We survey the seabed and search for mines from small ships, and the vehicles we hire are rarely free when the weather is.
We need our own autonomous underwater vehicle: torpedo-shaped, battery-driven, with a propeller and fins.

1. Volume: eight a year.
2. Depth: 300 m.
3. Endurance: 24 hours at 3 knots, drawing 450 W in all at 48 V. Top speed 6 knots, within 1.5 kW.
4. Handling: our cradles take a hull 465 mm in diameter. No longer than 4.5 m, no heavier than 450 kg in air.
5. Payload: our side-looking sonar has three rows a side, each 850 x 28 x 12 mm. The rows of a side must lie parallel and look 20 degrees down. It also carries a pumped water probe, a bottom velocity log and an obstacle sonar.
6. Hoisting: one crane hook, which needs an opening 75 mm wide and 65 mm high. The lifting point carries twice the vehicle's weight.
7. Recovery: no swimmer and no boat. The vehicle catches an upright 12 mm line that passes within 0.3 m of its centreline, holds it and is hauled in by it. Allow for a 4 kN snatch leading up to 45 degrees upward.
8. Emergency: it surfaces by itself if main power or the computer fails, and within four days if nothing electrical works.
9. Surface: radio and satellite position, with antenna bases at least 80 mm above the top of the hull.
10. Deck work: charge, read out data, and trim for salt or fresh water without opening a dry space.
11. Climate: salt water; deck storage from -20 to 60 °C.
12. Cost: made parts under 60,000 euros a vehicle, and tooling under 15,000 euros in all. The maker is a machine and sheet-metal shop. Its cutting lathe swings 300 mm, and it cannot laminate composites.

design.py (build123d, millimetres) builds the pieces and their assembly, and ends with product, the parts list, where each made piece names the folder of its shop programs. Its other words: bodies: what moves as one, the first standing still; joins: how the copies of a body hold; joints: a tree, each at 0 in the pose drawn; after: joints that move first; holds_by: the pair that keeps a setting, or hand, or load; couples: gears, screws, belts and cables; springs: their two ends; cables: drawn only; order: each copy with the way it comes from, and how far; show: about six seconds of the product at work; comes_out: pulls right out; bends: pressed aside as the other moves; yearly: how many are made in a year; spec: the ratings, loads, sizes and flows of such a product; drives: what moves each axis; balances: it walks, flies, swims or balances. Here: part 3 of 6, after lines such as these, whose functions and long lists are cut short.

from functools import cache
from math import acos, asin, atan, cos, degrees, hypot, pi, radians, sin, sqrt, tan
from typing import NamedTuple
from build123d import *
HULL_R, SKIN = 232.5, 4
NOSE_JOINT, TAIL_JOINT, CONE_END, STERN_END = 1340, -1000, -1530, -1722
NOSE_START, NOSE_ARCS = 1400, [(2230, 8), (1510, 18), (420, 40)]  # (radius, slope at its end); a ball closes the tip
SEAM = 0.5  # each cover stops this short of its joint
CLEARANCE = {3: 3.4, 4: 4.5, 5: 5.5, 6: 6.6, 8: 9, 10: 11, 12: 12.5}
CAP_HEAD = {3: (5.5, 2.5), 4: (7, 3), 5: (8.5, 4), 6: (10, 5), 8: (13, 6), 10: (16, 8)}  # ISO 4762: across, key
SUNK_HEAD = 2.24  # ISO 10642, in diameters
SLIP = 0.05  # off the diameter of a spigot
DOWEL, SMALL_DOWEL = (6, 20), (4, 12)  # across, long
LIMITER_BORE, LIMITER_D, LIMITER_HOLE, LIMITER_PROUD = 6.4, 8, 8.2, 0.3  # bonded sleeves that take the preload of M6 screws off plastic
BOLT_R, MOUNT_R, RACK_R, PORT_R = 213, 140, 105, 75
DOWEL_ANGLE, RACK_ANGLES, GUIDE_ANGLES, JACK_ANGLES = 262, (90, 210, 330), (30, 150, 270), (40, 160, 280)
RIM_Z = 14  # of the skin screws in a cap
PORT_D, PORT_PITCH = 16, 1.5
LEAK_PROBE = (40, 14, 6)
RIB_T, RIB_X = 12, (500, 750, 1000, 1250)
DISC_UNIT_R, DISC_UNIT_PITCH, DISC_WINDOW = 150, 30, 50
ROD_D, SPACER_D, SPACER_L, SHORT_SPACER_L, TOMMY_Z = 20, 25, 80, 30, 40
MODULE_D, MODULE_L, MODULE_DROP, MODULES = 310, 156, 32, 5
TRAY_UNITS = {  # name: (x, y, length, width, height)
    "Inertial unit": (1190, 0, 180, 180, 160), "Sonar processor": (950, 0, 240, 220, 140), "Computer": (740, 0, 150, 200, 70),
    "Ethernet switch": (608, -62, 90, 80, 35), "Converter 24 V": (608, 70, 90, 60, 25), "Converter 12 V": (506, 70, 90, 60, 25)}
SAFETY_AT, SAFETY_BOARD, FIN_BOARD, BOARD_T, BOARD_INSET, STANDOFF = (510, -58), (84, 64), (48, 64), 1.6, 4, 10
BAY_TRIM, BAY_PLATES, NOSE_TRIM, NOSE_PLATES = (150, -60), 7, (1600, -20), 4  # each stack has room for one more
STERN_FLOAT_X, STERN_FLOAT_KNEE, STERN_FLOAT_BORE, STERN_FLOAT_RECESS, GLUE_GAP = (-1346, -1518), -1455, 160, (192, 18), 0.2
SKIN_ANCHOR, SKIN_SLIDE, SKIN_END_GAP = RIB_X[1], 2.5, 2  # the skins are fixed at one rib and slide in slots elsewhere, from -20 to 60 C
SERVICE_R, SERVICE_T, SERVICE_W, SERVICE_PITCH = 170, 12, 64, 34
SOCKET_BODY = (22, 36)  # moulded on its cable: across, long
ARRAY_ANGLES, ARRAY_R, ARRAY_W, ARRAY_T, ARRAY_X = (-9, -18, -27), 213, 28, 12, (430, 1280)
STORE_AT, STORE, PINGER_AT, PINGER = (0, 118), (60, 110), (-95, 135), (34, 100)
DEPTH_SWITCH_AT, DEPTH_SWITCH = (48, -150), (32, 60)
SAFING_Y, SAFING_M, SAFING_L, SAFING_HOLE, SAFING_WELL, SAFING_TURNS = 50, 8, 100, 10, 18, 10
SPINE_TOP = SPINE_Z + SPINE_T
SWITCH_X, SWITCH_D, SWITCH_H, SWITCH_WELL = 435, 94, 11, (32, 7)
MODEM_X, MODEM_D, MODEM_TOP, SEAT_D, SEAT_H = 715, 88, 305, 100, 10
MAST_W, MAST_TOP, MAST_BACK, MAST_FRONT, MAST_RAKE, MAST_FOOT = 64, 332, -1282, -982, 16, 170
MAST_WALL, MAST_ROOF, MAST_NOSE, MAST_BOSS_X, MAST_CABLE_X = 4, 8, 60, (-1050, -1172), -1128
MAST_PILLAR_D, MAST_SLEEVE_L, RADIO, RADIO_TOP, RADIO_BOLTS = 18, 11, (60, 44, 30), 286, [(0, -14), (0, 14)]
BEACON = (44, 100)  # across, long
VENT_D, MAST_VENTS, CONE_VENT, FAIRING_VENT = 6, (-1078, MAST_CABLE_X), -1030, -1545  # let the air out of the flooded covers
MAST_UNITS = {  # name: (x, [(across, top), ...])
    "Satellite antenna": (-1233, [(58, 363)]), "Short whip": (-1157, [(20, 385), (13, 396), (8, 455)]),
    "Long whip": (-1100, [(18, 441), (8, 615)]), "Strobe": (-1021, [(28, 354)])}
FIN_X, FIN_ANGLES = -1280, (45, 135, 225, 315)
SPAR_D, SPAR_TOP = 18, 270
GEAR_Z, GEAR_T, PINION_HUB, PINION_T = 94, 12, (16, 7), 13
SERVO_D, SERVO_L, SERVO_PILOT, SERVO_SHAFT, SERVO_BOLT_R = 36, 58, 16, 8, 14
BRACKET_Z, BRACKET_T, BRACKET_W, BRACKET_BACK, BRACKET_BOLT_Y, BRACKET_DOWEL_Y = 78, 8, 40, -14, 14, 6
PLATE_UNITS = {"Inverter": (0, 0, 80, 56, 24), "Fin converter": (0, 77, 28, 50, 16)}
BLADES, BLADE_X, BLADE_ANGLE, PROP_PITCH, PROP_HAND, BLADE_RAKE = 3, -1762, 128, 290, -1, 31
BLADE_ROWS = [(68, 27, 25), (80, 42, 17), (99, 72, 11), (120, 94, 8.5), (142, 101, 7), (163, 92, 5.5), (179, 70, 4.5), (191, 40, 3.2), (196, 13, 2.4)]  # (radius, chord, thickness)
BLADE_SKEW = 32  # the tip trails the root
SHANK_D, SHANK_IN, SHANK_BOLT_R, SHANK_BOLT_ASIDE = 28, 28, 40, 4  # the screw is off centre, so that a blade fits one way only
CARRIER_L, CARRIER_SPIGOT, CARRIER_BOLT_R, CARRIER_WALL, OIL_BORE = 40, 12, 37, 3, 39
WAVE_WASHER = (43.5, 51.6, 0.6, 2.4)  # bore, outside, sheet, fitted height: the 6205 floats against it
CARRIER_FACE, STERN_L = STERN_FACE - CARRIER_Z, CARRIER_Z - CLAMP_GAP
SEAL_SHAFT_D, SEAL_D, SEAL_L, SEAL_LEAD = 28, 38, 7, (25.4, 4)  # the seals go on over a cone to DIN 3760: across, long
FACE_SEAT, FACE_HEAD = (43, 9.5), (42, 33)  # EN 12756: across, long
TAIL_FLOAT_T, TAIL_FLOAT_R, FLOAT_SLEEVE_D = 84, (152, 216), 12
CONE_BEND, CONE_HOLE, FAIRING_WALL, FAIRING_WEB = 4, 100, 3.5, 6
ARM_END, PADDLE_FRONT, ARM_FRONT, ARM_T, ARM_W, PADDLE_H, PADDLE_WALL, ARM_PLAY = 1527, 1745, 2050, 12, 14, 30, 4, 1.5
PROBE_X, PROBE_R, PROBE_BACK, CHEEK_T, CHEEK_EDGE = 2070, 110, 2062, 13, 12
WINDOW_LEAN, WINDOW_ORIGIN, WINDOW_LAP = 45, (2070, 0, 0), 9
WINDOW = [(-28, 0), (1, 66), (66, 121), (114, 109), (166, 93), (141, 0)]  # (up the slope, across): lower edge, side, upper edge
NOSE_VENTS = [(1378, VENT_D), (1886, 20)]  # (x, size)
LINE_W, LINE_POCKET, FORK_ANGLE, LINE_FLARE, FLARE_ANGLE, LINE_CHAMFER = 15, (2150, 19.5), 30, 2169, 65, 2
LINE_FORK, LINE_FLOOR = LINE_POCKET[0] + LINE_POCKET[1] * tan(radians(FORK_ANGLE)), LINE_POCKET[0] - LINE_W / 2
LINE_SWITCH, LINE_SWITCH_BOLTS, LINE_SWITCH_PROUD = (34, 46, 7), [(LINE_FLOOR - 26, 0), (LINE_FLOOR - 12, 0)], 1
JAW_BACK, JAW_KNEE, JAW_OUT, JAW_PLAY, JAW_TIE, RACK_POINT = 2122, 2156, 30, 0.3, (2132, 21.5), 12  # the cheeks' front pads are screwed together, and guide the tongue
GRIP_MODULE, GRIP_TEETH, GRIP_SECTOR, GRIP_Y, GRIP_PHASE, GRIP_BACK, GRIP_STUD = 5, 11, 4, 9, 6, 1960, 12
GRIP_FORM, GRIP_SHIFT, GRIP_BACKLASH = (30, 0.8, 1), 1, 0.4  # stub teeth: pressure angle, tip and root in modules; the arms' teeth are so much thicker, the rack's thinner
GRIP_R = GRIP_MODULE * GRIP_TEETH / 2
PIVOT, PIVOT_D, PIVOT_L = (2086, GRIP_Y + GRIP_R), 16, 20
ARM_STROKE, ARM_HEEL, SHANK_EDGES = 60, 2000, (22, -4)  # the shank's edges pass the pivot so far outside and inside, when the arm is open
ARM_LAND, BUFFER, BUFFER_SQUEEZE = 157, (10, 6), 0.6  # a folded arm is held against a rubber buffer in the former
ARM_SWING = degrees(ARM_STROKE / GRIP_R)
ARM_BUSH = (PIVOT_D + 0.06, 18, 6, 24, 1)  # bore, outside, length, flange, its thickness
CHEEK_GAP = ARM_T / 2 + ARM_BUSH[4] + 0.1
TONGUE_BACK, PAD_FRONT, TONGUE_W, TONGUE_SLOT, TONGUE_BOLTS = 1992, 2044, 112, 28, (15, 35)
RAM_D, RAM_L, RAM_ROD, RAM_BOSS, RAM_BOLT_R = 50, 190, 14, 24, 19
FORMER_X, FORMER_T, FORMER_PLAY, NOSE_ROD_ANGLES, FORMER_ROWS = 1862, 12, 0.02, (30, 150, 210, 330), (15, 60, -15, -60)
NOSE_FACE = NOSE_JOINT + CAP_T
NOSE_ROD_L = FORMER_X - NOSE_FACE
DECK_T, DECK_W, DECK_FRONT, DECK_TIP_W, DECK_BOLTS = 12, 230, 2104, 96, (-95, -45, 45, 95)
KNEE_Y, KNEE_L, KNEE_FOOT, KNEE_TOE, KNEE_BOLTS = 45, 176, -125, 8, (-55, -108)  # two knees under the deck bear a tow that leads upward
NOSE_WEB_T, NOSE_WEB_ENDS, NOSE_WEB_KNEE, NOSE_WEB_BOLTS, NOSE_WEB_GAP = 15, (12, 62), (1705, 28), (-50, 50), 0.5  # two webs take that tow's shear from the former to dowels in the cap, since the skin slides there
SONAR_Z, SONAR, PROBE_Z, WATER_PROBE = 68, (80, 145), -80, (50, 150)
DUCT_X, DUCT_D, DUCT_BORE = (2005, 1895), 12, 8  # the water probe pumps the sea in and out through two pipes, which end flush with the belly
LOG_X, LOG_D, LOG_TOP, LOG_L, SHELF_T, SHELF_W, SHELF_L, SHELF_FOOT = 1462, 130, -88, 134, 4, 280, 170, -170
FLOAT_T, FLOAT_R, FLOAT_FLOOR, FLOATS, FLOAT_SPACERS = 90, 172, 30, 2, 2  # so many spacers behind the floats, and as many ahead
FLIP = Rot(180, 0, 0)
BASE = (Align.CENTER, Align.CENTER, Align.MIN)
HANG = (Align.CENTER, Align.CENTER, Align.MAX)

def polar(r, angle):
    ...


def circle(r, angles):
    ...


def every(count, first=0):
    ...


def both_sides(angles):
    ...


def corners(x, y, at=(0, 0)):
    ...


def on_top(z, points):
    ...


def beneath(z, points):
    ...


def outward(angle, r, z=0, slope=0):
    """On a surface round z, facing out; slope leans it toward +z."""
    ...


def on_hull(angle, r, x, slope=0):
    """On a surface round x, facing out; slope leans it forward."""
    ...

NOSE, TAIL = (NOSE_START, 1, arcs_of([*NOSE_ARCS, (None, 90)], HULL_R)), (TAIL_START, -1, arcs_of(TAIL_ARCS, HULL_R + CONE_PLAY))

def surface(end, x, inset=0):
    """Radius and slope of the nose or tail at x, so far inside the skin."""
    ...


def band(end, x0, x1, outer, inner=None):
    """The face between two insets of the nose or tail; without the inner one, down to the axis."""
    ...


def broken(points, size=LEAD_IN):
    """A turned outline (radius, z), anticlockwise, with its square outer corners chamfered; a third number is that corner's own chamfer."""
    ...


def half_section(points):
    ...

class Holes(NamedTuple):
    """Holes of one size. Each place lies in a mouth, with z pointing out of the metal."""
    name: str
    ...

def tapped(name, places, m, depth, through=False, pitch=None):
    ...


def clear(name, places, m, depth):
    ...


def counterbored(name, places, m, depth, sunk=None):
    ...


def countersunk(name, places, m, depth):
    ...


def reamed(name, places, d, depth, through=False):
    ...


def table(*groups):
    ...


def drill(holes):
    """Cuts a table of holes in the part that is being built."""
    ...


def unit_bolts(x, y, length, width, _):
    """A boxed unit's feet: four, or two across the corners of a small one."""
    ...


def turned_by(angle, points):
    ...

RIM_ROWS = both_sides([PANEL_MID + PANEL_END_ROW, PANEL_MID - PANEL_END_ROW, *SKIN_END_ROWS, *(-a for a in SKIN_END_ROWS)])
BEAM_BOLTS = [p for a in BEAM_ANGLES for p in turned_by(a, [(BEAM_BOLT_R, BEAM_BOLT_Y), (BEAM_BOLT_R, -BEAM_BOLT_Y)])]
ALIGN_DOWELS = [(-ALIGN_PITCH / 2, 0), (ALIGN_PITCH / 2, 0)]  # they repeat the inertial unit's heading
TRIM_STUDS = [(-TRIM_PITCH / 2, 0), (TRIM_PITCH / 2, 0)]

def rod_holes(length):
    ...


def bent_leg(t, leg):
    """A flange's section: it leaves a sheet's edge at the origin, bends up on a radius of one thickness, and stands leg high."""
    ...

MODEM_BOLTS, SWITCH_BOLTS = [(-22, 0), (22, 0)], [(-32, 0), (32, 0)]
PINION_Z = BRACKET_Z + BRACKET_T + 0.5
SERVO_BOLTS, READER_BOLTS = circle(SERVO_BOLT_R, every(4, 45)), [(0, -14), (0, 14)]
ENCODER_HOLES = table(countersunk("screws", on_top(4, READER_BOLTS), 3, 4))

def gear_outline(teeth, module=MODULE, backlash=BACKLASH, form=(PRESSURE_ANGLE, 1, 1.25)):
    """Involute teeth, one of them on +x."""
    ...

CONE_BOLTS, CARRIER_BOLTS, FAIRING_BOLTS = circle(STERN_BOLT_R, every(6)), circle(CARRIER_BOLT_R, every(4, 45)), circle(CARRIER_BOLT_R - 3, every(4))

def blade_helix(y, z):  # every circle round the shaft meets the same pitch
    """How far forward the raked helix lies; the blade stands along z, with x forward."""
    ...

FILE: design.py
def blade_section(r, chord, thick):
    """An elliptic section whose middle line follows the helix."""
    lean = atan(PROP_PITCH / (2 * pi * r))
    skew = BLADE_SKEW * ((r - BLADE_ROWS[0][0]) / (BLADE_ROWS[-1][0] - BLADE_ROWS[0][0])) ** 2
    ellipse = [(-PROP_HAND * (chord / 2 * u - skew) * cos(lean), thick / 2 * v) for u, v in circle(1, every(24))]
    points = [(blade_helix(y, r) + off * cos(lean), y + PROP_HAND * off * sin(lean), r) for y, off in ellipse]
    return Face(Wire([Edge.make_spline(points, periodic=True, parameters=list(range(len(points) + 1)))]))


def make_blade():
    with BuildPart() as blade:
        loft([blade_section(*row) for row in BLADE_ROWS])
        with Locations((0, 0, SHANK_IN)):
            Cylinder(SHANK_D / 2 - 0.1, BLADE_ROWS[0][0] - SHANK_IN, align=BASE)
        with Locations((0, SHANK_BOLT_ASIDE, SHANK_BOLT_R)):
            Cylinder(2.6, 2 * SHANK_D, rotation=(0, 90, 0), mode=Mode.SUBTRACT)
    return blade.part


# ---- Tail covers, in the hull's frame
def on_tail(angle, x, inset=0):
    r, slope = surface(TAIL, x, inset)
    return on_hull(angle, r, x, slope)


MAST_SEATS = [on_tail(90, x) for x in MAST_BOSS_X]
CLINCH_NUT = (8.7, 0.9, 11, 4)  # M6: shank and body, across and long
MAST_SCREW_SEAT = MAST_SLEEVE_L + CLINCH_NUT[1] - SKIN - SLIP  # the sleeve stands on the nut, and locates the mast
CONE_HOLES = table(
    countersunk("rim screws", [on_tail(a, TAIL_JOINT - RIM_Z) for a in RIM_ROWS], 4, SKIN),
    Holes("fin spars", [on_hull(a, surface(TAIL, FIN_X)[0] + 3, FIN_X) for a in FIN_ANGLES], SPAR_D + 5, 3 * SKIN),
    Holes("mast nuts", MAST_SEATS, CLINCH_NUT[0], SKIN),
    Holes("mast cable", [on_tail(90, MAST_CABLE_X)], 24, SKIN),
    Holes("vent", [on_tail(90, CONE_VENT)], VENT_D, SKIN),
    clear("stern screws", [Pos(CONE_END, y, z) * Rot(0, -90, 0) for y, z in CONE_BOLTS], 5, SKIN),
    Holes("flooding", [Pos(CONE_END, y, z) * Rot(0, -90, 0) for y, z in circle(92, every(6, 30))], 24, SKIN))
WEB_X = CARRIER_FACE - CARRIER_L
FAIRING_HOLES = table(
    clear("screws", [Pos(WEB_X - FAIRING_WEB, y, z) * Rot(0, -90, 0) for y, z in FAIRING_BOLTS], 5, FAIRING_WEB),
    Holes("flooding", [Pos(WEB_X - FAIRING_WEB, y, z) * Rot(0, -90, 0) for y, z in circle(60, every(6, 30))], 18, FAIRING_WEB),
    Holes("vent", [on_tail(90, FAIRING_VENT)], VENT_D, FAIRING_WALL))
MAST_HOLES = table(
    counterbored("screws", [seat * Pos(0, 0, MAST_TOP - MAST_FOOT) for seat in MAST_SEATS], 6, MAST_TOP - MAST_FOOT, MAST_TOP - MAST_FOOT - MAST_SCREW_SEAT + LIMITER_PROUD)._replace(d=LIMITER_HOLE),
    Holes("inserts", beneath(RADIO_TOP, [(MAST_CABLE_X, y) for _, y in RADIO_BOLTS]), 7, 16),
    clear("studs", on_top(MAST_TOP, [(x, 0) for x, _ in MAST_UNITS.values()]), 12, MAST_ROOF),
    Holes("vents", on_top(MAST_TOP, [(x, 0) for x in MAST_VENTS]), VENT_D, MAST_ROOF))


def cone_room(inset):
    """The half section of the tail cone, so far inside its skin."""
    face = band(TAIL, TAIL_JOINT - SEAM, CONE_END + inset, inset)
    corner = face.vertices().group_by(Axis.X)[0].sort_by(Axis.Y)[-1]
    return face.fillet_2d(CONE_BEND + SKIN - inset, [corner])


def make_tail_cone():
    with BuildPart() as cone:
        revolve(cone_room(0), Axis.X)
        revolve(cone_room(SKIN), Axis.X, mode=Mode.SUBTRACT)
        with Locations((CONE_END, 0, 0)):
            Cylinder(CONE_HOLE / 2, 4 * SKIN, rotation=(0, 90, 0), mode=Mode.SUBTRACT)
        drill(CONE_HOLES)
    return cone.part


def make_stern_fairing():
    with BuildPart() as fairing:
        revolve(band(TAIL, CONE_END, STERN_END, 0), Axis.X)
        revolve(band(TAIL, CONE_END - FAIRING_WALL, WEB_X, FAIRING_WALL), Axis.X, mode=Mode.SUBTRACT)
        revolve(band(TAIL, WEB_X - FAIRING_WEB, STERN_END, FAIRING_WALL), Axis.X, mode=Mode.SUBTRACT)
        with Locations((CONE_END, 0, 0)):
            Cylinder(surface(TAIL, CONE_END)[0] - 18, 4 * FAIRING_WALL, rotation=(0, 90, 0), mode=Mode.SUBTRACT)
        with Locations((WEB_X, 0, 0)):
            Cylinder(FACE_HEAD[0] / 2 + 4, 4 * FAIRING_WEB, rotation=(0, 90, 0), mode=Mode.SUBTRACT)
        drill(FAIRING_HOLES)
    return fairing.part


TAIL_FLOAT_BOLTS = [p for p in BEAM_BOLTS if p[0] > 0][:2]


def tail_float_outline():
    with BuildSketch(mode=Mode.PRIVATE) as block:
        Circle(TAIL_FLOAT_R[1])
        Circle(TAIL_FLOAT_R[0], mode=Mode.SUBTRACT)
        with Locations((SEAM, 0)):
            Rectangle(HULL_R, 2 * HULL_R, align=(Align.MIN, Align.CENTER), mode=Mode.INTERSECT)
        with Locations(*TAIL_FLOAT_BOLTS):
            Circle(FLOAT_SLEEVE_D / 2 + 0.25, mode=Mode.SUBTRACT)
    return block.sketch


def make_float_sleeve():
    with BuildPart() as sleeve:
        Cylinder(FLOAT_SLEEVE_D / 2, TAIL_FLOAT_T, align=BASE)
        Hole(CLEARANCE[8] / 2)
    return sleeve.part


def make_tail_float():  # rigid closed-cell foam of a grade for 30 bar
    with BuildPart() as block:
        extrude(tail_float_outline(), TAIL_FLOAT_T)
    return block.part


def stern_float_section():
    """z runs aft. A cylinder that passes the lathe's swing, then a cone that lies in the tail cone."""
    front, back = STERN_FLOAT_X
    (knee, _), (end, _), (recess, deep) = surface(TAIL, STERN_FLOAT_KNEE, SKIN + GLUE_GAP), surface(TAIL, back, SKIN + GLUE_GAP), STERN_FLOAT_RECESS
    return broken([(recess / 2, 0), (knee, 0), (knee, front - STERN_FLOAT_KNEE), (end, front - back), (STERN_FLOAT_BORE / 2, front - back), (STERN_FLOAT_BORE / 2, deep), (recess / 2, deep)], 0)


def make_stern_float():  # rigid closed-cell foam of a grade for 30 bar
    with BuildPart() as block:
        revolve(half_section(stern_float_section()), Axis.Z)
    return block.part


def mast_section(z, inset):
    """Round at the back, with straight flanks and an elliptic, raked nose."""
    half, back, front = MAST_W / 2 - inset, MAST_BACK + MAST_W / 2, MAST_FRONT + (MAST_TOP - z) * tan(radians(MAST_RAKE)) - MAST_NOSE
    return Face(Wire([Edge.make_ellipse(MAST_NOSE - inset, half, Plane((front, 0, z)), -90, 90), Edge.make_line((front, half, z), (back, half, z)),
                      Edge.make_three_point_arc((back, half, z), (back - half, 0, z), (back, -half, z)), Edge.make_line((back, -half, z), (front, -half, z))]))


def make_mast():
    with BuildPart() as mast:
        loft([mast_section(z, 0) for z in (MAST_FOOT, MAST_TOP)], ruled=True)
        fillet(mast.edges().group_by(Axis.Z)[-1], 3)
        loft([mast_section(z, MAST_WALL) for z in (MAST_FOOT - 1, MAST_TOP - MAST_ROOF)], ruled=True, mode=Mode.SUBTRACT)
        with Locations(*MAST_SEATS):
            Box(MAST_PILLAR_D, MAST_W - MAST_WALL, 30)
            Cylinder(MAST_PILLAR_D / 2, MAST_TOP - MAST_FOOT, align=BASE)
        with Locations((MAST_CABLE_X, 0, RADIO_TOP)):
            Box(MAST_PILLAR_D, MAST_W - MAST_WALL, 16, align=BASE)
        split(bisect_by=Plane.XY.offset(MAST_TOP), keep=Keep.BOTTOM)
        revolve(Rot(180, 0, 0) * band(TAIL, 0, CONE_END, 0), Axis.X, mode=Mode.SUBTRACT)
        drill(MAST_HOLES)
    return mast.part


FORMER_MID = FORMER_X + FORMER_T / 2
FORMER_R, FORMER_SLOPE = surface(NOSE, FORMER_MID, SKIN)
NOSE_TIP = NOSE_START + NOSE[2][-1][0] + NOSE[2][-1][2]
SLOTS = [(ARM_END - 2, PADDLE_FRONT + 2, PADDLE_H / 2 + ARM_PLAY), (PADDLE_FRONT + 2, PROBE_BACK - 1, ARM_T / 2 + ARM_PLAY), (PROBE_BACK - 1, NOSE_TIP + 5, CHEEK_T)]  # (from, to, half height)
WINDOW_PLANE = Plane(Pos(*WINDOW_ORIGIN) * Rot(0, WINDOW_LEAN, 0) * Rot(0, 0, 180))
WINDOW_CORNER = 5
LOG_OPENING = LOG_D + 6
SWITCH_NOTCH = (LINE_SWITCH[0] + 12, LINE_SWITCH[1] + 4, CHEEK_T + LINE_SWITCH[2] + 1)  # length, width, depth


def nose_holes(side):
    """A half is fixed at the former, and slides in slots on the cap as the middle skins do."""
    rim = [on_hull(a, HULL_R, NOSE_JOINT + RIM_Z) for a in RIM_ROWS if side * sin(radians(a)) > 0]
    former = [on_hull(a, FORMER_R, FORMER_MID, FORMER_SLOPE) * Pos(0, 0, SKIN) for a in both_sides(FORMER_ROWS) if side * sin(radians(a)) > 0]
    vents = [Holes(f"vent {d}", [on_hull(90, r, x, slope)], d, SKIN) for x, d in NOSE_VENTS for r, slope in [surface(NOSE, x)] if side > 0]
    ducts = [Holes("ducts", [on_hull(270, surface(NOSE, x)[0] + SKIN, x) for x in DUCT_X], DUCT_D + 2, 3 * SKIN)] if side < 0 else []
    return table(countersunk("anchors", former, 4, SKIN), countersunk("slots", rim, 4, SKIN)._replace(slide=SKIN_SLIDE), *vents, *ducts)


def window_outline(grow=0.0):
    tip, low, corner, side, top, crown = WINDOW
    mirrored = [(u, -v) for u, v in (low, corner, side, top)]
    with BuildSketch(mode=Mode.PRIVATE) as window:
        with BuildLine():
            for bottom, heel, flank, peak in ((low, corner, side, top), mirrored):
                Spline(tip, bottom, heel, tangents=[(0, bottom[1]), (heel[0] - bottom[0], 0.55 * (heel[1] - bottom[1]))])
                ThreePointArc(heel, flank, peak)
            ThreePointArc(top, crown, mirrored[3])
        make_face()
        fillet([v for v in window.vertices() if abs(v.Y) > 1], WINDOW_CORNER)
        if grow:
            offset(amount=grow)
    return window.sketch


def nose_shell(side):
    """The upper (1) or lower (-1) half, with its share of the slots for arms and probe."""
    with BuildPart(mode=Mode.PRIVATE) as shell:
        revolve(Rot(90 - 90 * side, 0, 0) * band(NOSE, NOSE_JOINT + SKIN_END_GAP, NOSE_TIP, 0, SKIN), Axis.X, 180)
        Box(3 * NOSE_TIP, 3 * HULL_R, SEAM, mode=Mode.SUBTRACT)
        for back, front, half in SLOTS:
            with Locations(((back + front) / 2, 0, 0)):
                Box(front - back, 3 * HULL_R, 2 * half, mode=Mode.SUBTRACT)
        drill(nose_holes(side))
    return shell.part


def make_upper_nose():
    with BuildPart() as nose:
        add(nose_shell(1))
        extrude(WINDOW_PLANE.offset(-40) * window_outline(), HULL_R, mode=Mode.SUBTRACT)
    return nose.part


def make_lower_nose():
    with BuildPart() as nose:
        add(nose_shell(-1))
        with Locations((LOG_X, 0, 0)):
            Cylinder(LOG_OPENING / 2, 2 * HULL_R, align=HANG, mode=Mode.SUBTRACT)
        with Locations((LINE_FLOOR, 0, 0)):
            Box(*SWITCH_NOTCH, align=HANG, mode=Mode.SUBTRACT)
    return nose.part


def make_nose_window():
    with BuildPart(mode=Mode.PRIVATE) as lap:
        revolve(band(NOSE, FORMER_X, NOSE_TIP, SKIN + 0.1, SKIN + 3), Axis.X, 180)
        extrude(WINDOW_PLANE.offset(-40) * window_outline(WINDOW_LAP), HULL_R, mode=Mode.INTERSECT)
    with BuildPart() as window:
        revolve(band(NOSE, FORMER_X, NOSE_TIP, 0, SKIN + 1), Axis.X, 180)
        extrude(WINDOW_PLANE.offset(-40) * window_outline(-SEAM), HULL_R, mode=Mode.INTERSECT)
        add(lap.part)
        split(bisect_by=Plane.XY.offset(CHEEK_T + SEAM), keep=Keep.TOP)
    return window.part


DECK_TOP = -CHEEK_T
ARM_NOTCH = (ARM_T + 10, ARM_LAND - BUFFER[1] + BUFFER_SQUEEZE)  # width, floor
RAM_BOLTS = circle(RAM_BOLT_R, every(4, 45))
SONAR_BOLTS, WATER_BOLTS = [(-28, 0), (28, 0)], [(-16, 0), (16, 0)]
FORMER_WINDOWS = [(0, 0, RAM_BOSS + 0.2), (0, PROBE_Z, 16), (-78, 18, 44), (78, 18, 44), (-86, -100, 44), (86, -100, 44), (0, FORMER_R, 24)]  # (y, z, size)
FORMER_HOLES = table(
    clear("rod screws", on_top(FORMER_T, circle(MOUNT_R, NOSE_ROD_ANGLES)), 8, FORMER_T),
    clear("actuator screws", on_top(FORMER_T, RAM_BOLTS[:2]), 5, FORMER_T),
    counterbored("deck screws", beneath(0, [(y, DECK_TOP - DECK_T / 2) for y in DECK_BOLTS]), 6, FORMER_T),
    clear("web screws", on_top(FORMER_T, [(way * MOUNT_R, z) for way in (1, -1) for z in NOSE_WEB_BOLTS]), 8, FORMER_T),
    clear("knee screws", beneath(0, [(way * KNEE_Y, z) for way in (1, -1) for z in KNEE_BOLTS]), 8, FORMER_T),
    tapped("buffers", [outward(a, ARM_NOTCH[1], FORMER_T / 2) for a in every(2)], 4, 8),
    counterbored("sensor screws", beneath(0, [(y, SONAR_Z) for y, _ in SONAR_BOLTS] + [(y, PROBE_Z) for y, _ in WATER_BOLTS]), 5, FORMER_T),
    tapped("skin screws", [outward(a, FORMER_R, FORMER_T / 2, FORMER_SLOPE) for a in both_sides(FORMER_ROWS)], 4, 9.5))
KNEE_HOLES = table(tapped("former screws", [Pos(0, z, DECK_T / 2) * Rot(0, -90, 0) for z in KNEE_BOLTS], 8, 20))
NOSE_WEB_HOLES = table(  # x is the hull's, y the height
    tapped("former screws", [Pos(FORMER_X, z, 0) * Rot(0, 90, 0) for z in NOSE_WEB_BOLTS], 8, 21),
    Holes("dowel", [Pos(NOSE_FACE + NOSE_WEB_GAP, 0, 0) * Rot(0, -90, 0)], DOWEL[0] + 0.1, 13, False, countersink=DOWEL[0] + 2),
    tapped("trim studs", on_top(NOSE_WEB_T / 2, [(NOSE_TRIM[0] + x, NOSE_TRIM[1]) for x, _ in TRIM_STUDS]), 8, NOSE_WEB_T, True))
PIVOTS, PIVOT_SEAT = [(PIVOT[0], way * PIVOT[1]) for way in (1, -1)], (PIVOT_D + SLIP, PIVOT_L / 2)  # across, to z
PIVOT_SLEEVE = broken([(CLEARANCE[8] / 2, 0, 0), (PIVOT_D / 2, 0), (PIVOT_D / 2, PIVOT_L), (CLEARANCE[8] / 2, PIVOT_L, 0)])
PAD_BOLTS = corners(*TONGUE_BOLTS, ((TONGUE_BACK + PAD_FRONT) / 2, 0))
CHEEK_BOLTS = PAD_BOLTS + PIVOTS
DECK_HOLES = table(
    tapped("probe screws", on_top(0, CHEEK_BOLTS), 8, DECK_T, True),
    tapped("former screws", [Pos(FORMER_X + FORMER_T, y, -DECK_T / 2) * Rot(0, -90, 0) for y in DECK_BOLTS], 6, 16.5))
FORK_L = hypot(LINE_FORK - LINE_POCKET[0], LINE_POCKET[1])
FORKS = [Pos(LINE_FORK, 0) * Rot(0, 0, way * (90 + FORK_ANGLE)) * Pos(FORK_L / 2, 0) for way in (1, -1)]
FORK_SHOULDER = [a + b for a, b in zip(LINE_POCKET, polar(LINE_W / 2, FORK_ANGLE))]  # where the line bears
CHEEK_HOLES = table(
    clear("screws", on_top(CHEEK_T, CHEEK_BOLTS), 8, CHEEK_T), tapped("line switch", on_top(CHEEK_T, LINE_SWITCH_BOLTS), 3, CHEEK_T - CHEEK_GAP, True),
    countersunk("tie", on_top(CHEEK_T, [JAW_TIE]), 5, CHEEK_T), tapped("other cheek's tie", on_top(CHEEK_T, [(JAW_TIE[0], -JAW_TIE[1])]), 5, CHEEK_T, True),
    Holes("forks", [fork * Pos(0, 0, CHEEK_T) for fork in FORKS], LINE_W, CHEEK_T, countersink=LINE_W + 2 * LINE_CHAMFER, slide=FORK_L / 2))
LINE_SWITCH_HOLES = table(countersunk("screws", on_top(LINE_SWITCH[2], LINE_SWITCH_BOLTS), 3, LINE_SWITCH[2]))
PADDLE_BOLTS = [(x, surface(NOSE, x, PADDLE_WALL + ARM_W / 2)[0]) for x in (ARM_END + 35, PADDLE_FRONT - 35)]
ARM_HOLES = table(reamed("bushes", on_top(ARM_T / 2, [PIVOT]), ARM_BUSH[1], ARM_T, True), tapped("paddle screws", on_top(ARM_T / 2, PADDLE_BOLTS), 4, ARM_T, True))
PADDLE_HOLES = table(counterbored("screws", on_top(PADDLE_H / 2, PADDLE_BOLTS), 4, (PADDLE_H - ARM_T) / 2))
GRIP_HOLES = table(tapped("actuator rod", [Pos(GRIP_BACK, 0, 0) * Rot(0, -90, 0)], 8, GRIP_STUD + 2))
LOG_BOLTS = corners(32, 32)
SHELF_HOLES = table(
    clear("cap screws", [Pos(NOSE_FACE + SHELF_T, y, z) * Rot(0, 90, 0) for y, z in BEAM_BOLTS[2:]], 8, SHELF_T),
    clear("log screws", on_top(LOG_TOP + SHELF_T, [(LOG_X + x, y) for x, y in LOG_BOLTS]), 5, SHELF_T),
    Holes("cable", on_top(LOG_TOP + SHELF_T, [(LOG_X, 0)]), 24, SHELF_T))


def make_nose_rod():
    with BuildPart() as rod:
        Cylinder(ROD_D / 2, NOSE_ROD_L, align=BASE)
        drill(rod_holes(NOSE_ROD_L))
    return rod.part


def former_cuts():
    with BuildSketch(mode=Mode.PRIVATE) as cuts:
        for y, z, size in FORMER_WINDOWS:
            with Locations((y, z)):
                Circle(size / 2)
        with PolarLocations(ARM_NOTCH[1] + 25, 2):
            RectangleRounded(50, ARM_NOTCH[0], 5.5)
    return cuts.sketch


def make_former():
    lean = FORMER_T / 2 * tan(radians(FORMER_SLOPE))
    with BuildPart() as former:
        Cone(FORMER_R + lean - FORMER_PLAY, FORMER_R - lean - FORMER_PLAY, FORMER_T, align=BASE)
        extrude(former_cuts(), FORMER_T, mode=Mode.SUBTRACT)
        drill(FORMER_HOLES)
    return former.part


def deck_outline():
    back = FORMER_X + FORMER_T
    side = [(back, DECK_W / 2), (back + 50, DECK_W / 2), (PROBE_BACK, TONGUE_W / 2), (DECK_FRONT, DECK_TIP_W / 2)]
    with BuildSketch(mode=Mode.PRIVATE) as deck:
        Polygon(*((x, -y) for x, y in side), *side[::-1], align=None)
        fillet([v for v in deck.vertices() if v.X > back + 1], 8)
        with Locations((back + 65, 0)):
            RectangleRounded(70, 2 * (KNEE_Y - DECK_T), 15, mode=Mode.SUBTRACT)
    return deck.sketch


def make_deck():
    with BuildPart() as deck:
        extrude(deck_outline(), -DECK_T)
        drill(DECK_HOLES)
    return deck.part


def knee_outline():
    """x runs forward from the former, y is the height."""
    top = DECK_TOP - DECK_T
    with BuildSketch(mode=Mode.PRIVATE) as knee:
        Polygon((0, KNEE_FOOT), (2 * KNEE_TOE, KNEE_FOOT), (KNEE_L, top - KNEE_TOE), (KNEE_L, top), (0, top), align=None)
    return knee.sketch


def make_deck_knee():
    with BuildPart() as knee:
        extrude(knee_outline(), DECK_T)
        drill(KNEE_HOLES)
    return knee.part

def nose_web_outline():
    """It passes under the floats."""
    back, (tip, root) = NOSE_FACE + NOSE_WEB_GAP, NOSE_WEB_ENDS
    with BuildSketch(mode=Mode.PRIVATE) as web:
        Polygon((back, -tip), (FORMER_X, -root), (FORMER_X, root), (FORMER_X - 30, root), NOSE_WEB_KNEE, (back, tip), align=None)
    return web.sketch


def make_nose_web():
    with BuildPart() as web:
        extrude(nose_web_outline(), NOSE_WEB_T / 2, both=True)
        drill(NOSE_WEB_HOLES)
    return web.part


def cheek_outline():
    with BuildSketch(mode=Mode.PRIVATE) as cheek:
        with Locations((PROBE_X, 0)):
            Circle(PROBE_R)
        with Locations((PROBE_BACK, 0)):
            Rectangle(3 * PROBE_R, 3 * PROBE_R, align=(Align.MIN, Align.CENTER), mode=Mode.INTERSECT)
            Rectangle(PROBE_BACK - TONGUE_BACK, TONGUE_W, align=(Align.MAX, Align.CENTER))
        fillet([v for v in cheek.vertices() if abs(v.Y) < TONGUE_W / 2 + 1 and v.X < PROBE_X], 7)
    return cheek.sketch


def line_notch():
    """A flared mouth, and two forks behind it."""
    side = [(LINE_FORK, LINE_W / 2), (LINE_FLARE, LINE_W / 2), (LINE_FLARE + 20, LINE_W / 2 + 20 * tan(radians(FLARE_ANGLE)))]
    with BuildSketch(mode=Mode.PRIVATE) as notch:
        Polygon(*((x, -y) for x, y in side), *side[::-1], align=None)
        with Locations(*FORKS):
            SlotCenterToCenter(FORK_L, LINE_W)
    return notch.sketch


def cheek_pads():
    """Two pads on the tongue and two round the forks keep the cheeks apart; the rack passes between them."""
    inside = GRIP_Y + GRIP_FORM[1] * GRIP_MODULE + JAW_PLAY
    jaw = [(JAW_BACK, inside), (PROBE_X + PROBE_R, inside), (JAW_KNEE, JAW_OUT), (JAW_BACK, JAW_OUT)]
    with BuildSketch(mode=Mode.PRIVATE) as pads:
        with Locations(*((PAD_FRONT, way * (TONGUE_SLOT + TONGUE_W / 2) / 2) for way in (1, -1))):
            RectangleRounded(PAD_FRONT - TONGUE_BACK + 10, TONGUE_W / 2, 3, align=(Align.MAX, Align.CENTER))
        Polygon(*jaw, align=None)
        Polygon(*((x, -y) for x, y in jaw[::-1]), align=None)
    return pads.sketch


def make_probe_cheek():
    with BuildPart() as cheek:
        revolve(Pos(PROBE_X, 0, 0) * Face(Wire([*Wire.make_polygon([(PROBE_R - CHEEK_EDGE, 0, CHEEK_T), (0, 0, CHEEK_T), (0, 0, 0), (PROBE_R, 0, 0), (PROBE_R, 0, CHEEK_T - CHEEK_EDGE)], close=False).edges(),
                                                Edge.make_tangent_arc((PROBE_R, 0, CHEEK_T - CHEEK_EDGE), (0, 0, 1), (PROBE_R - CHEEK_EDGE, 0, CHEEK_T))])), Axis((PROBE_X, 0, 0), (0, 0, 1)))
        extrude(Pos(PROBE_X, 0) * Face.make_rect(3 * PROBE_R, 3 * PROBE_R) - cheek_pads(), CHEEK_GAP, dir=(0, 0, 1), mode=Mode.SUBTRACT)
        extrude(cheek_outline() - line_notch(), CHEEK_T, dir=(0, 0, 1), mode=Mode.INTERSECT)
        with Locations(*PIVOTS):
            Cylinder(PIVOT_SEAT[0] / 2, PIVOT_SEAT[1], align=BASE, mode=Mode.SUBTRACT)
        drill(CHEEK_HOLES)
    return cheek.part


def make_arm_pivot():
    with BuildPart() as pivot:
        revolve(half_section(PIVOT_SLEEVE), Axis.Z)
    return pivot.part


def arm_outline():
    """The left arm, folded: a toothed sector, a shank, and the bar that lies in the nose's flank."""
    tooth, inset = 360 / GRIP_TEETH, ARM_W + PADDLE_WALL
    root = [(PIVOT[0] + x, PIVOT[1] + y) for x, y in turned_by(ARM_SWING, [(0, edge) for edge in SHANK_EDGES])]
    with BuildSketch(mode=Mode.PRIVATE) as arm:
        with Locations(Pos(*PIVOT) * Rot(0, 0, degrees(GRIP_PHASE / GRIP_R) - 90)):
            add(gear_outline(GRIP_TEETH, GRIP_MODULE, -GRIP_SHIFT, GRIP_FORM))
            Polygon((0, 0), *circle(3 * GRIP_R, (-tooth / 2, GRIP_SECTOR * tooth / 2, (GRIP_SECTOR - 0.5) * tooth)), align=None, mode=Mode.INTERSECT)
            Circle(GRIP_R - GRIP_FORM[2] * GRIP_MODULE + 0.1)
        with Locations((FORMER_MID, ARM_LAND)):
            Rectangle(2 * FORMER_T, ARM_W, align=(Align.CENTER, Align.MIN))
        Polygon(*root, (ARM_FRONT, surface(NOSE, ARM_FRONT, inset)[0]), (ARM_HEEL, surface(NOSE, ARM_HEEL, inset / 2)[0]), align=None)
        add(band(NOSE, PADDLE_FRONT, ARM_FRONT, 0, inset))
        add(band(NOSE, ARM_END + PADDLE_WALL, PADDLE_FRONT, PADDLE_WALL, inset))
    return arm.sketch


def make_capture_arm():
    with BuildPart() as arm:
        extrude(arm_outline(), ARM_T / 2, both=True)
        drill(ARM_HOLES)
    return arm.part


def make_arm_paddle():
    with BuildPart() as paddle:
        extrude(band(NOSE, ARM_END, PADDLE_FRONT - 0.3, 0, ARM_W + PADDLE_WALL), PADDLE_H / 2, both=True)
        chamfer([e for e in paddle.edges().filter_by(GeomType.CIRCLE) if e.center().Y < surface(NOSE, e.center().X, ARM_W)[0]], 3)  # leads it into its slot
        extrude(Pos(0, 0, ARM_T / 2) * band(NOSE, ARM_END + PADDLE_WALL - 0.3, PADDLE_FRONT + 5, PADDLE_WALL - 0.2, 2 * ARM_W), ARM_T + 0.3, dir=(0, 0, -1), mode=Mode.SUBTRACT)
        with Locations(PIVOT):
            Cylinder(hypot(PIVOT[0] - PADDLE_FRONT, PIVOT[1] - surface(NOSE, PADDLE_FRONT)[0]) + 1, 2 * PADDLE_H, mode=Mode.SUBTRACT)
        drill(PADDLE_HOLES)
    return paddle.part


def rack_outline():
    """Teeth on both edges; each gap takes a tooth of an arm. It stands forward by its backlash, pressing the arms home."""
    pitch, lean, start = pi * GRIP_MODULE, tan(radians(GRIP_FORM[0])), PIVOT[0] + GRIP_PHASE + GRIP_BACKLASH / 2 - SLIP
    gap, tip, root = pitch / 4 + (GRIP_SHIFT + GRIP_BACKLASH) / 2, GRIP_Y + GRIP_FORM[1] * GRIP_MODULE, GRIP_Y - GRIP_FORM[2] * GRIP_MODULE
    side = [(GRIP_BACK, tip), *((start + k * pitch + way * (gap + (y - GRIP_Y) * lean), y) for k in range(GRIP_SECTOR) for way, y in ((-1, tip), (-1, root), (1, root), (1, tip)))]
    side += [(PROBE_X + PROBE_R - RACK_POINT, tip), (PROBE_X + PROBE_R, 2)]
    with BuildSketch(mode=Mode.PRIVATE) as rack:
        Polygon(*((x, -y) for x, y in side), *side[::-1], align=None)
    return rack.sketch


def make_gripper_rack():
    with BuildPart() as rack:
        extrude(rack_outline(), ARM_T / 2, both=True)
        drill(GRIP_HOLES)
    return rack.part


def shelf_outline():
    back, front = NOSE_FACE + 2 * SHELF_T, NOSE_FACE + SHELF_L
    side = [(back, SHELF_W / 2), (back + 40, SHELF_W / 2), (front, LOG_D / 2)]
    return [*((x, -y) for x, y in side), *side[::-1]]


def make_log_shelf():
    top = LOG_TOP + SHELF_T
    with BuildPart() as shelf:
        with BuildSketch(Plane.XY.offset(LOG_TOP)):
            Polygon(*shelf_outline(), align=None)
        extrude(amount=SHELF_T)
        extrude(Plane((NOSE_FACE + 2 * SHELF_T, 0, top), (-1, 0, 0), (0, -1, 0)) * bent_leg(SHELF_T, top - SHELF_FOOT), SHELF_W / 2, both=True)
        drill(SHELF_HOLES)
    return shelf.part


def nose_float_outline():
    with BuildSketch(mode=Mode.PRIVATE) as block:
        Circle(FLOAT_R)
        with Locations((0, FLOAT_FLOOR)):
            Rectangle(3 * FLOAT_R, 3 * FLOAT_R, align=(Align.CENTER, Align.MIN), mode=Mode.INTERSECT)
        with Locations(*circle(MOUNT_R, NOSE_ROD_ANGLES[:2])):
            Circle(ROD_D / 2 + 0.25, mode=Mode.SUBTRACT)
    return block.sketch


def make_nose_float():  # rigid closed-cell foam of a grade for 30 bar
    with BuildPart() as block:
        extrude(nose_float_outline(), FLOAT_T)
    return block.part


# ---- Bought parts, drawn to their sizes
SCREWS = {  # name: (standard, thread, length); those of M8 and M10 are A4-70
    "Hull screw": ("ISO4762", 8, 30), "Rod stud": ("ROD", 8, 30), "Disc screw": ("ISO10642", 8, 30), "Bracket bolt": ("ISO4762", 8, 20), "Disc unit screw": ("ISO10642", 4, 20),
    "Unit screw": ("ISO4762", 5, 12), "Sunk screw": ("ISO10642", 5, 20), "Long sunk screw": ("ISO10642", 5, 25), "Board screw": ("ISO4762", 3, 6), "Frame bolt": ("ISO4762", 8, 30), "Beam tie": ("ISO4762", 8, 60),
    "Long screw": ("ISO4762", 5, 40), "Eye bolt": ("ISO4762", 10, 40), "Small screw": ("ISO4762", 4, 16), "Store screw": ("ISO4762", 5, 25), "Switch screw": ("ISO10642", 3, 14),
    "Skin screw": ("ISO10642", 4, 16), "Panel screw": ("ISO10642", 4, 16), "Nose screw": ("ISO10642", 4, 12), "Flange screw": ("ISO4762", 5, 16), "Servo screw": ("ISO10642", 3, 12),
    "Encoder screw": ("ISO10642", 3, 10), "Inverter screw": ("ISO10642", 5, 12), "Pinion screw": ("ISO4026", 4, 4), "Spar screw": ("ISO4762", 6, 120), "Motor bolt": ("ISO4762", 8, 25),
    "Blade screw": ("ISO4762", 5, 50), "Mast screw": ("ISO4762", 6, 20), "Ram screw": ("ISO4762", 5, 20), "Deck screw": ("ISO4762", 6, 20), "Probe bolt": ("ISO4762", 8, 35),
    "Float bolt": ("ISO4762", 8, 100), "Shelf bolt": ("ISO4762", 8, 16), "Shoe bolt": ("ISO4762", 10, 30), "Service screw": ("ISO4762", 6, 30), "Hatch screw": ("ISO4762", 6, 60), "Radio screw": ("ISO4762", 6, 40),
    "Anode bolt": ("ISO4762", 8, 110), "Array screw": ("ISO4762", 4, 14), "Spine screw": ("ISO10642", 5, 16), "Trim stud": ("ROD", 8, 125), "Nose stud": ("ROD", 8, 90),
    "Safing screw": ("ISO4762", SAFING_M, SAFING_L)}
O_RINGS = {"Hull seal": (380.4, 5.33), "Tail seal": (250, 3.55), "Motor seal": (124, 3.55), "Stern seal": (109, 3.55), "Carrier seal": (57.5, 2.65), "Sleeve seal": (61.5, 2.65), "Fin seal": (19, 2.65)}
NUTS = {"Tray nut": ("ISO7040", 8, 13, 9.2), "Antenna nut": ("ISO4035", 12, 18, 6), "Propeller nut": ("ISO7040", 16, 24, 19.2),
        "Trim nut": ("ISO7040", 8, 13, 9.2), "Socket nut": ("ISO4035", PORT_D, 24, 8)}  # (standard, thread, across flats, height)
CIRCLIPS = {"Fin circlip": (1, 3.7, 2.2, 1.7, 3.4, 15.2, 3.3), "Rotor circlip": (1.5, 5, 3.5, 2, 4, 28.6, 4.2)}  # DIN 471: thickness, lug, back, plier hole, lug width, groove, gap
PLUG_L, RACK_PLUG_L, PORT_THREAD, SOCKET_H, UNIT_TAP = 48, 16, 14, 10, 10
PLUGS = {"Connector": (22, 14), "Charge connector": (22, 13), "Data connector": (20, 12), "Signal connector": (18, 10), "Release connector": (16, 8)}  # sleeve, plug: none fits another's socket
DISC_UNIT_SIZES = {"Fuse": (46, 60, 30), "Contactor": (50, 56, 58), "Battery master": (50, 66, 28), "Charge relay": (46, 56, 40), "Reserve battery": (50, 60, 58)}
BOXED = {**{name: unit[2:] for name, unit in {**TRAY_UNITS, **PLATE_UNITS}.items()}, **DISC_UNIT_SIZES}
ROUND_UNITS = {  # name: (across, length, screws, thread)
    "Data store": (*STORE, [(-18, 0), (18, 0)], 5), "Pinger": (*PINGER, [(0, 0)], 5), "Modem": (MODEM_D, MODEM_TOP - SPINE_TOP - SEAT_H, MODEM_BOLTS, 5),
    "Obstacle sonar": (*SONAR, SONAR_BOLTS, 5), "Water probe": (*WATER_PROBE, WATER_BOLTS, 5), "Velocity log": (LOG_D, LOG_L, LOG_BOLTS, 5), "Depth switch": (*DEPTH_SWITCH, [(0, 0)], 5)}
UNIT_HOLES = {
    **{name: table(tapped("feet", beneath(0, unit_bolts(0, 0, *size)), 5, UNIT_TAP)) for name, size in BOXED.items()},
    **{name: table(tapped("feet", beneath(0, [(-DISC_UNIT_PITCH / 2, 0), (DISC_UNIT_PITCH / 2, 0)]), 4, 10)) for name in DISC_UNIT_SIZES},
    **{name: table(tapped("feet", beneath(0, points), m, UNIT_TAP + 2)) for name, (_, _, points, m) in ROUND_UNITS.items()},
    "Fin motor": table(tapped("face", on_top(0, SERVO_BOLTS), 3, 6)), "Arm actuator": table(tapped("face", on_top(0, RAM_BOLTS[:2]), 5, UNIT_TAP)),
    "Release actuator": table(tapped("face", beneath(0, corners(10, 10)[:2]), 5, UNIT_TAP + 2)),
    "Standoff": table(tapped("top", [Pos(0, 0, STANDOFF)], 3, 6)), "Locator beacon": table(tapped("antenna", [FLIP], 12, 14))}
UNIT_HOLES["Inertial unit"].update(table(Holes("dowels", beneath(0, ALIGN_DOWELS), SMALL_DOWEL[0] + 0.05, UNIT_TAP, False)))
ARRAY_HOLES = table(counterbored("screws", on_top(ARRAY_T, [(x, 0) for x in RIB_X]), 4, ARRAY_T, 4))
ANODE_HOLES = table(counterbored("screw", [Pos(0, 0, 20)], 8, 20, 9))


def hexagon(flats, height, z=0, mode=Mode.ADD):
    extrude(Pos(0, 0, z) * Face(Wire.make_polygon(circle(flats / sqrt(3), every(6)))), height, dir=(0, 0, 1), mode=mode)


def make_stud(m, length):
    with BuildPart() as stud:
        Cylinder(m / 2, length, align=HANG)
        chamfer(stud.edges().sort_by(Axis.Z)[0], 0.6)
    return stud.part


def make_screw(name):
    standard, m, length = SCREWS[name]
    head, key = CAP_HEAD[m]
    shank = [(0, -length), (0.4 * m, -length), (m / 2, 0.1 * m - length)]
    if standard == "ROD":
        return make_stud(m, length)
    top, key, above = {"ISO4762": ([(m / 2, 0), (head / 2, 0), (head / 2, 0.9 * m), (head / 2 - 0.1 * m, m)], key, m), "ISO10642": ([(m / 2, -0.62 * m), (SUNK_HEAD * m / 2, 0)], 0.62 * m, 0), "ISO4026": ([(m / 2, 0)], m / 2, 0)}[standard]
    with BuildPart() as screw:
        revolve(half_section([*shank, *top, (0, above)]), Axis.Z)
        hexagon(key, 0.5 * m, above - 0.5 * m, Mode.SUBTRACT)
    return screw.part


def make_pin(d, length, grooved=False):
    with BuildPart() as pin:
        revolve(half_section(broken([(0, 0), (d / 2, 0), (d / 2, length), (0, length)])), Axis.Z)
        if grooved:
            with PolarLocations(d / 2, 3):
                Box(0.8, 0.5, length / 2 - 1, align=BASE, mode=Mode.SUBTRACT)
    return pin.part


def make_nut(name):
    _, m, flats, height = NUTS[name]
    with BuildPart() as nut:
        hexagon(flats, height)
        Hole(m / 2)
    return nut.part


def make_o_ring(name):
    bore, cord = O_RINGS[name]
    with BuildPart() as ring:
        Torus((bore + cord) / 2, cord / 2)
    return ring.part


def make_ring(bore, outside, length, z=0):
    """A washer, bearing ring, seal, insert or coil spring."""
    with BuildPart() as ring:
        with Locations((0, 0, z)):
            Cylinder(outside / 2, length, align=BASE)
            Cylinder(bore / 2, length, align=BASE, mode=Mode.SUBTRACT)
    return ring.part


def make_bearing_ring(size, outer):
    """The row of balls is a bead in the outer ring, and runs in the inner ring's groove"""
    bore, outside, width = size
    race, ball = bore + 0.32 * (outside - bore), 0.15 * (outside - bore)
    with BuildPart() as ring:
        add(make_ring(race + 0.5, outside, width) if outer else make_ring(bore, race, width))
        with Locations((0, 0, width / 2)):
            Torus((race + ball / 2) / 2, ball / 2 + (0 if outer else 0.05), mode=Mode.ADD if outer else Mode.SUBTRACT)
    return ring.part


def make_circlip(name):
    thickness, lug, back, hole, wide, groove, gap = CIRCLIPS[name]
    inner, across = groove / 2, gap / 2 + wide / 2
    with BuildPart() as ring:
        with BuildSketch() as flat:
            with Locations((0, 0.2 * back)):
                Circle(inner + 0.8 * back)
            with Locations((-across, -0.6 * inner), (across, -0.6 * inner)):
                Rectangle(wide, inner + lug, align=(Align.CENTER, Align.MAX))
            Circle(inner + lug, mode=Mode.INTERSECT)
            Circle(inner, mode=Mode.SUBTRACT)
            Rectangle(gap, inner + 2 * lug, align=(Align.CENTER, Align.MAX), mode=Mode.SUBTRACT)
            fillet(flat.vertices(), 0.15 * back)
            down = sqrt((inner + lug - hole) ** 2 - across ** 2)
            with Locations((-across, -down), (across, -down)):
                Circle(hole / 2, mode=Mode.SUBTRACT)
        extrude(amount=thickness)
    return ring.part


def make_lip_seal():
    r, h, w = SEAL_SHAFT_D / 2, (SEAL_D - SEAL_SHAFT_D) / 2, SEAL_L
    ring = [(0.93, 0), (1, 0.1), (1, 0.9), (0.93, 1), (0.76, 1), (0.72, 0.95), (0.72, 0.28)]
    lip = [(0.3, 0.28), (0.25, 0.42), (0.3, 0.56), (0.3, 0.76), (0.36, 0.8), (0.36, 0.88), (0.3, 0.95), (0.23, 0.95), (0, 0.72), (0.205, 0.28), (0.22, 0)]
    with BuildPart() as seal:
        with BuildSketch(Plane.XZ):
            with BuildLine():
                Polyline(*[(r + a * h, b * w) for a, b in ring], *[(r + a * w, b * w) for a, b in lip], close=True)
            make_face()
            with Locations((r + 0.34 * w, 0.66 * w)):
                Circle(0.07 * w)  # the garter spring
        revolve(axis=Axis.Z)
    return seal.part


def make_key(key):
    with BuildPart() as part:
        with BuildSketch():
            SlotOverall(key[2], key[0])
        extrude(amount=key[1])
    return part.part


def make_bush(bore, outside, length, flange, rim):
    with BuildPart() as bush:
        revolve(half_section([(bore / 2, rim - length), (outside / 2, rim - length), (outside / 2, 0), (flange / 2, 0), (flange / 2, rim), (bore / 2, rim)]), Axis.Z)
    return bush.part


def make_standoff():
    with BuildPart() as standoff:
        hexagon(5.5, STANDOFF)
        Cylinder(1.5, 6, align=HANG)
        drill(UNIT_HOLES["Standoff"])
    return standoff.part


def make_port_fitting(length, sleeve=22, plug=14):
    """M16 x 1.5 with a sealed hexagon; a connector carries its locking sleeve and keyed plug, a vacuum port its cap."""
    with BuildPart() as fitting:
        Cylinder(PORT_D / 2, PORT_THREAD, align=HANG)
        hexagon(24, 8)
        if length > 8:
            Cylinder(sleeve / 2, min(length, 30), align=BASE)
            Cylinder(plug / 2, length, align=BASE)
    return fitting.part


def make_connector(name):
    return make_port_fitting(PLUG_L, *PLUGS[name])


def make_service_socket(name):
    """Its rubber body lies behind the plate, and a dummy plug seals its contacts."""
    with BuildPart() as socket:
        with Locations((0, 0, -SERVICE_T)):
            Cylinder(SOCKET_BODY[0] / 2, SOCKET_BODY[1], align=HANG)
            Cylinder(PORT_D / 2, SERVICE_T + PORT_THREAD, align=BASE)
        Cylinder(PLUGS[name][1] / 2, PLUG_L, align=BASE)
    return socket.part


def make_locator_beacon():
    with BuildPart() as beacon:
        Cylinder(BEACON[0] / 2, BEACON[1], align=BASE)
        fillet(beacon.edges().sort_by(Axis.Z)[-1], 3)
        drill(UNIT_HOLES["Locator beacon"])
    return beacon.part


def make_oil_plug():
    with BuildPart() as plug:
        Cylinder(3, 10, align=HANG)
        Cylinder(5, 5, align=BASE)
        hexagon(4, 3, 2, Mode.SUBTRACT)
    return plug.part


def make_boxed_unit(name):
    length, width, height = BOXED[name]
    with BuildPart() as unit:
        Box(length, width, height, align=BASE)
        fillet(unit.edges().filter_by(Axis.Z), 3)
        Box(14, 12, height + SOCKET_H, align=BASE)
        drill(UNIT_HOLES[name])
    return unit.part


def make_leak_probe():
    with BuildPart() as probe:
        Box(*LEAK_PROBE, align=BASE)
    return probe.part


def make_radio_head():
    with BuildPart() as radio:
        Box(*RADIO, align=BASE)
        fillet(radio.edges().filter_by(Axis.Z), 3)
        with Locations(*RADIO_BOLTS):
            Hole(CLEARANCE[6] / 2)
        Cylinder(7, RADIO[2] + SOCKET_H, align=BASE)
    return radio.part


def make_line_switch():
    with BuildPart() as switch:
        with Locations((LINE_FLOOR + LINE_SWITCH_PROUD, 0)):
            Box(*LINE_SWITCH, align=(Align.MAX, Align.CENTER, Align.MIN))
        drill(LINE_SWITCH_HOLES)
    return switch.part


def make_buffer():
    with BuildPart() as buffer:
        Cylinder(BUFFER[0] / 2, BUFFER[1], align=BASE)
        Cylinder(2, 6, align=HANG)
    return buffer.part


def make_clinch_nut():
    shank, sunk, body, height = CLINCH_NUT
    with BuildPart() as nut:
        Cylinder(body / 2, height, align=BASE)
        Cylinder(shank / 2, sunk, align=HANG)
        Hole(3)
    return nut.part


def make_wave_washer():
    bore, outside, sheet, high = WAVE_WASHER
    wave = (high - sheet) / 2
    inner, outer = (Edge.make_spline([Vector(*polar(d / 2, a), wave + wave * cos(radians(3 * a))) for a in every(36)], periodic=True) for d in (bore, outside))
    with BuildPart() as washer:
        extrude(Face.make_surface_from_curves(inner, outer), sheet, dir=(0, 0, 1))
    return washer.part


def make_round_unit(name):
    d, length, *_ = ROUND_UNITS[name]
    with BuildPart() as unit:
        Cylinder(d / 2, length, align=BASE)
        fillet(unit.edges().sort_by(Axis.Z)[-1], 3)
        if name == "Velocity log":
            with Locations(*(Rot(0, 0, a) * Pos(0.27 * d, 0, length - 5) * Rot(0, 20, 0) for a in every(4, 45))):
                Cylinder(0.16 * d, 20, align=BASE, mode=Mode.SUBTRACT)
        drill(UNIT_HOLES[name])
    return unit.part


def make_water_probe():
    """Its y points up. The sea goes in at the front pipe, along the cell and through the pump, and out at the other."""
    stations = [x - FORMER_X - FORMER_T for x in DUCT_X]
    with BuildPart(mode=Mode.PRIVATE) as pipes:
        with Locations(*(Pos(0, 0, z) * Rot(90, 0, 0) for z in stations)):
            Cylinder(DUCT_D / 2, HULL_R, align=BASE)
        add(Pos(0, -PROBE_Z, -FORMER_X - FORMER_T) * Rot(0, -90, 0) * Solid.revolve(band(NOSE, FORMER_X, NOSE_TIP, 0), 360, Axis.X), mode=Mode.INTERSECT)
    with BuildPart() as probe:
        add(make_round_unit("Water probe"))
        add(pipes.part)
        with Locations(*(Pos(0, 0, z) * Rot(90, 0, 0) for z in stations)):
            Cylinder(DUCT_BORE / 2, HULL_R, align=BASE, mode=Mode.SUBTRACT)
        with Locations((0, 0, sum(stations) / 2)):
            Cylinder(DUCT_BORE / 2 + 1, stations[0] - stations[1] + DUCT_BORE + 2, mode=Mode.SUBTRACT)
    return probe.part


def make_battery_module():
    with BuildPart() as module:
        with Locations((0, -MODULE_DROP)):
            Cylinder(MODULE_D / 2, MODULE_L, align=BASE)
        chamfer(module.edges().filter_by(GeomType.CIRCLE), 3)
        with Locations((0, MODULE_D / 2 - MODULE_DROP + 4, MODULE_L / 2)):
            Box(70, 24, 40)
        with Locations(*circle(RACK_R, RACK_ANGLES)):
            Hole(ROD_D / 2 + 0.15)
    return module.part


def make_sonar_row():
    with BuildPart() as row:
        with Locations((sum(ARRAY_X) / 2, 0)):
            Box(ARRAY_X[1] - ARRAY_X[0], ARRAY_W, ARRAY_T, align=BASE)
        drill(ARRAY_HOLES)
    return row.part


def make_anode():
    with BuildPart() as anode:
        Cone(30, 26, 20, align=BASE)
        drill(ANODE_HOLES)
    return anode.part


def make_mast_unit(name):
    _, steps = MAST_UNITS[name]
    with BuildPart() as unit:
        tapers = [p for (d, top), (above, _) in zip(steps, steps[1:]) for p in ((d / 2, top - MAST_TOP - (d - above) / 2), (above / 2, top - MAST_TOP + (d - above) / 2))]
        revolve(half_section([(0, 0), (steps[0][0] / 2, 0), *tapers, (steps[-1][0] / 2, steps[-1][1] - MAST_TOP), (0, steps[-1][1] - MAST_TOP)]), Axis.Z)
        fillet(unit.edges().sort_by(Axis.Z)[-1], 2.5)
        Cylinder(6, MAST_ROOF + 10, align=HANG)
    return unit.part


def make_fin_motor():
    with BuildPart() as motor:
        Cylinder(SERVO_D / 2, SERVO_L, align=HANG)
        Cylinder(SERVO_PILOT / 2 - 0.01, 3, align=BASE)
        with Locations((0, 0, -10)):
            Cylinder(SERVO_SHAFT / 2 + 0.05, 20, align=BASE, mode=Mode.SUBTRACT)
        drill(UNIT_HOLES["Fin motor"])
    return motor.part


def make_fin_motor_shaft():
    top = PINION_Z + PINION_HUB[1] + PINION_T - 1 - BRACKET_Z
    with BuildPart() as shaft:
        with Locations((0, 0, top)):
            Cylinder(SERVO_SHAFT / 2 - 0.005, top + 9.9, align=HANG)
        with Locations((SERVO_SHAFT / 2, 0, top)):
            Box(1, SERVO_SHAFT, top - 5, align=HANG, mode=Mode.SUBTRACT)
    return shaft.part


def make_encoder():
    with BuildPart() as reader:
        Box(16, 36, 4, align=BASE)
        drill(ENCODER_HOLES)
    return reader.part


def make_magnet():
    with BuildPart() as magnet:
        Cylinder(3, 2.5, align=BASE)
    return magnet.part


def make_reed_switch():
    with BuildPart() as switch:
        Cylinder(SWITCH_WELL[0] / 2 - 0.1, SWITCH_WELL[1], align=BASE)
    return switch.part
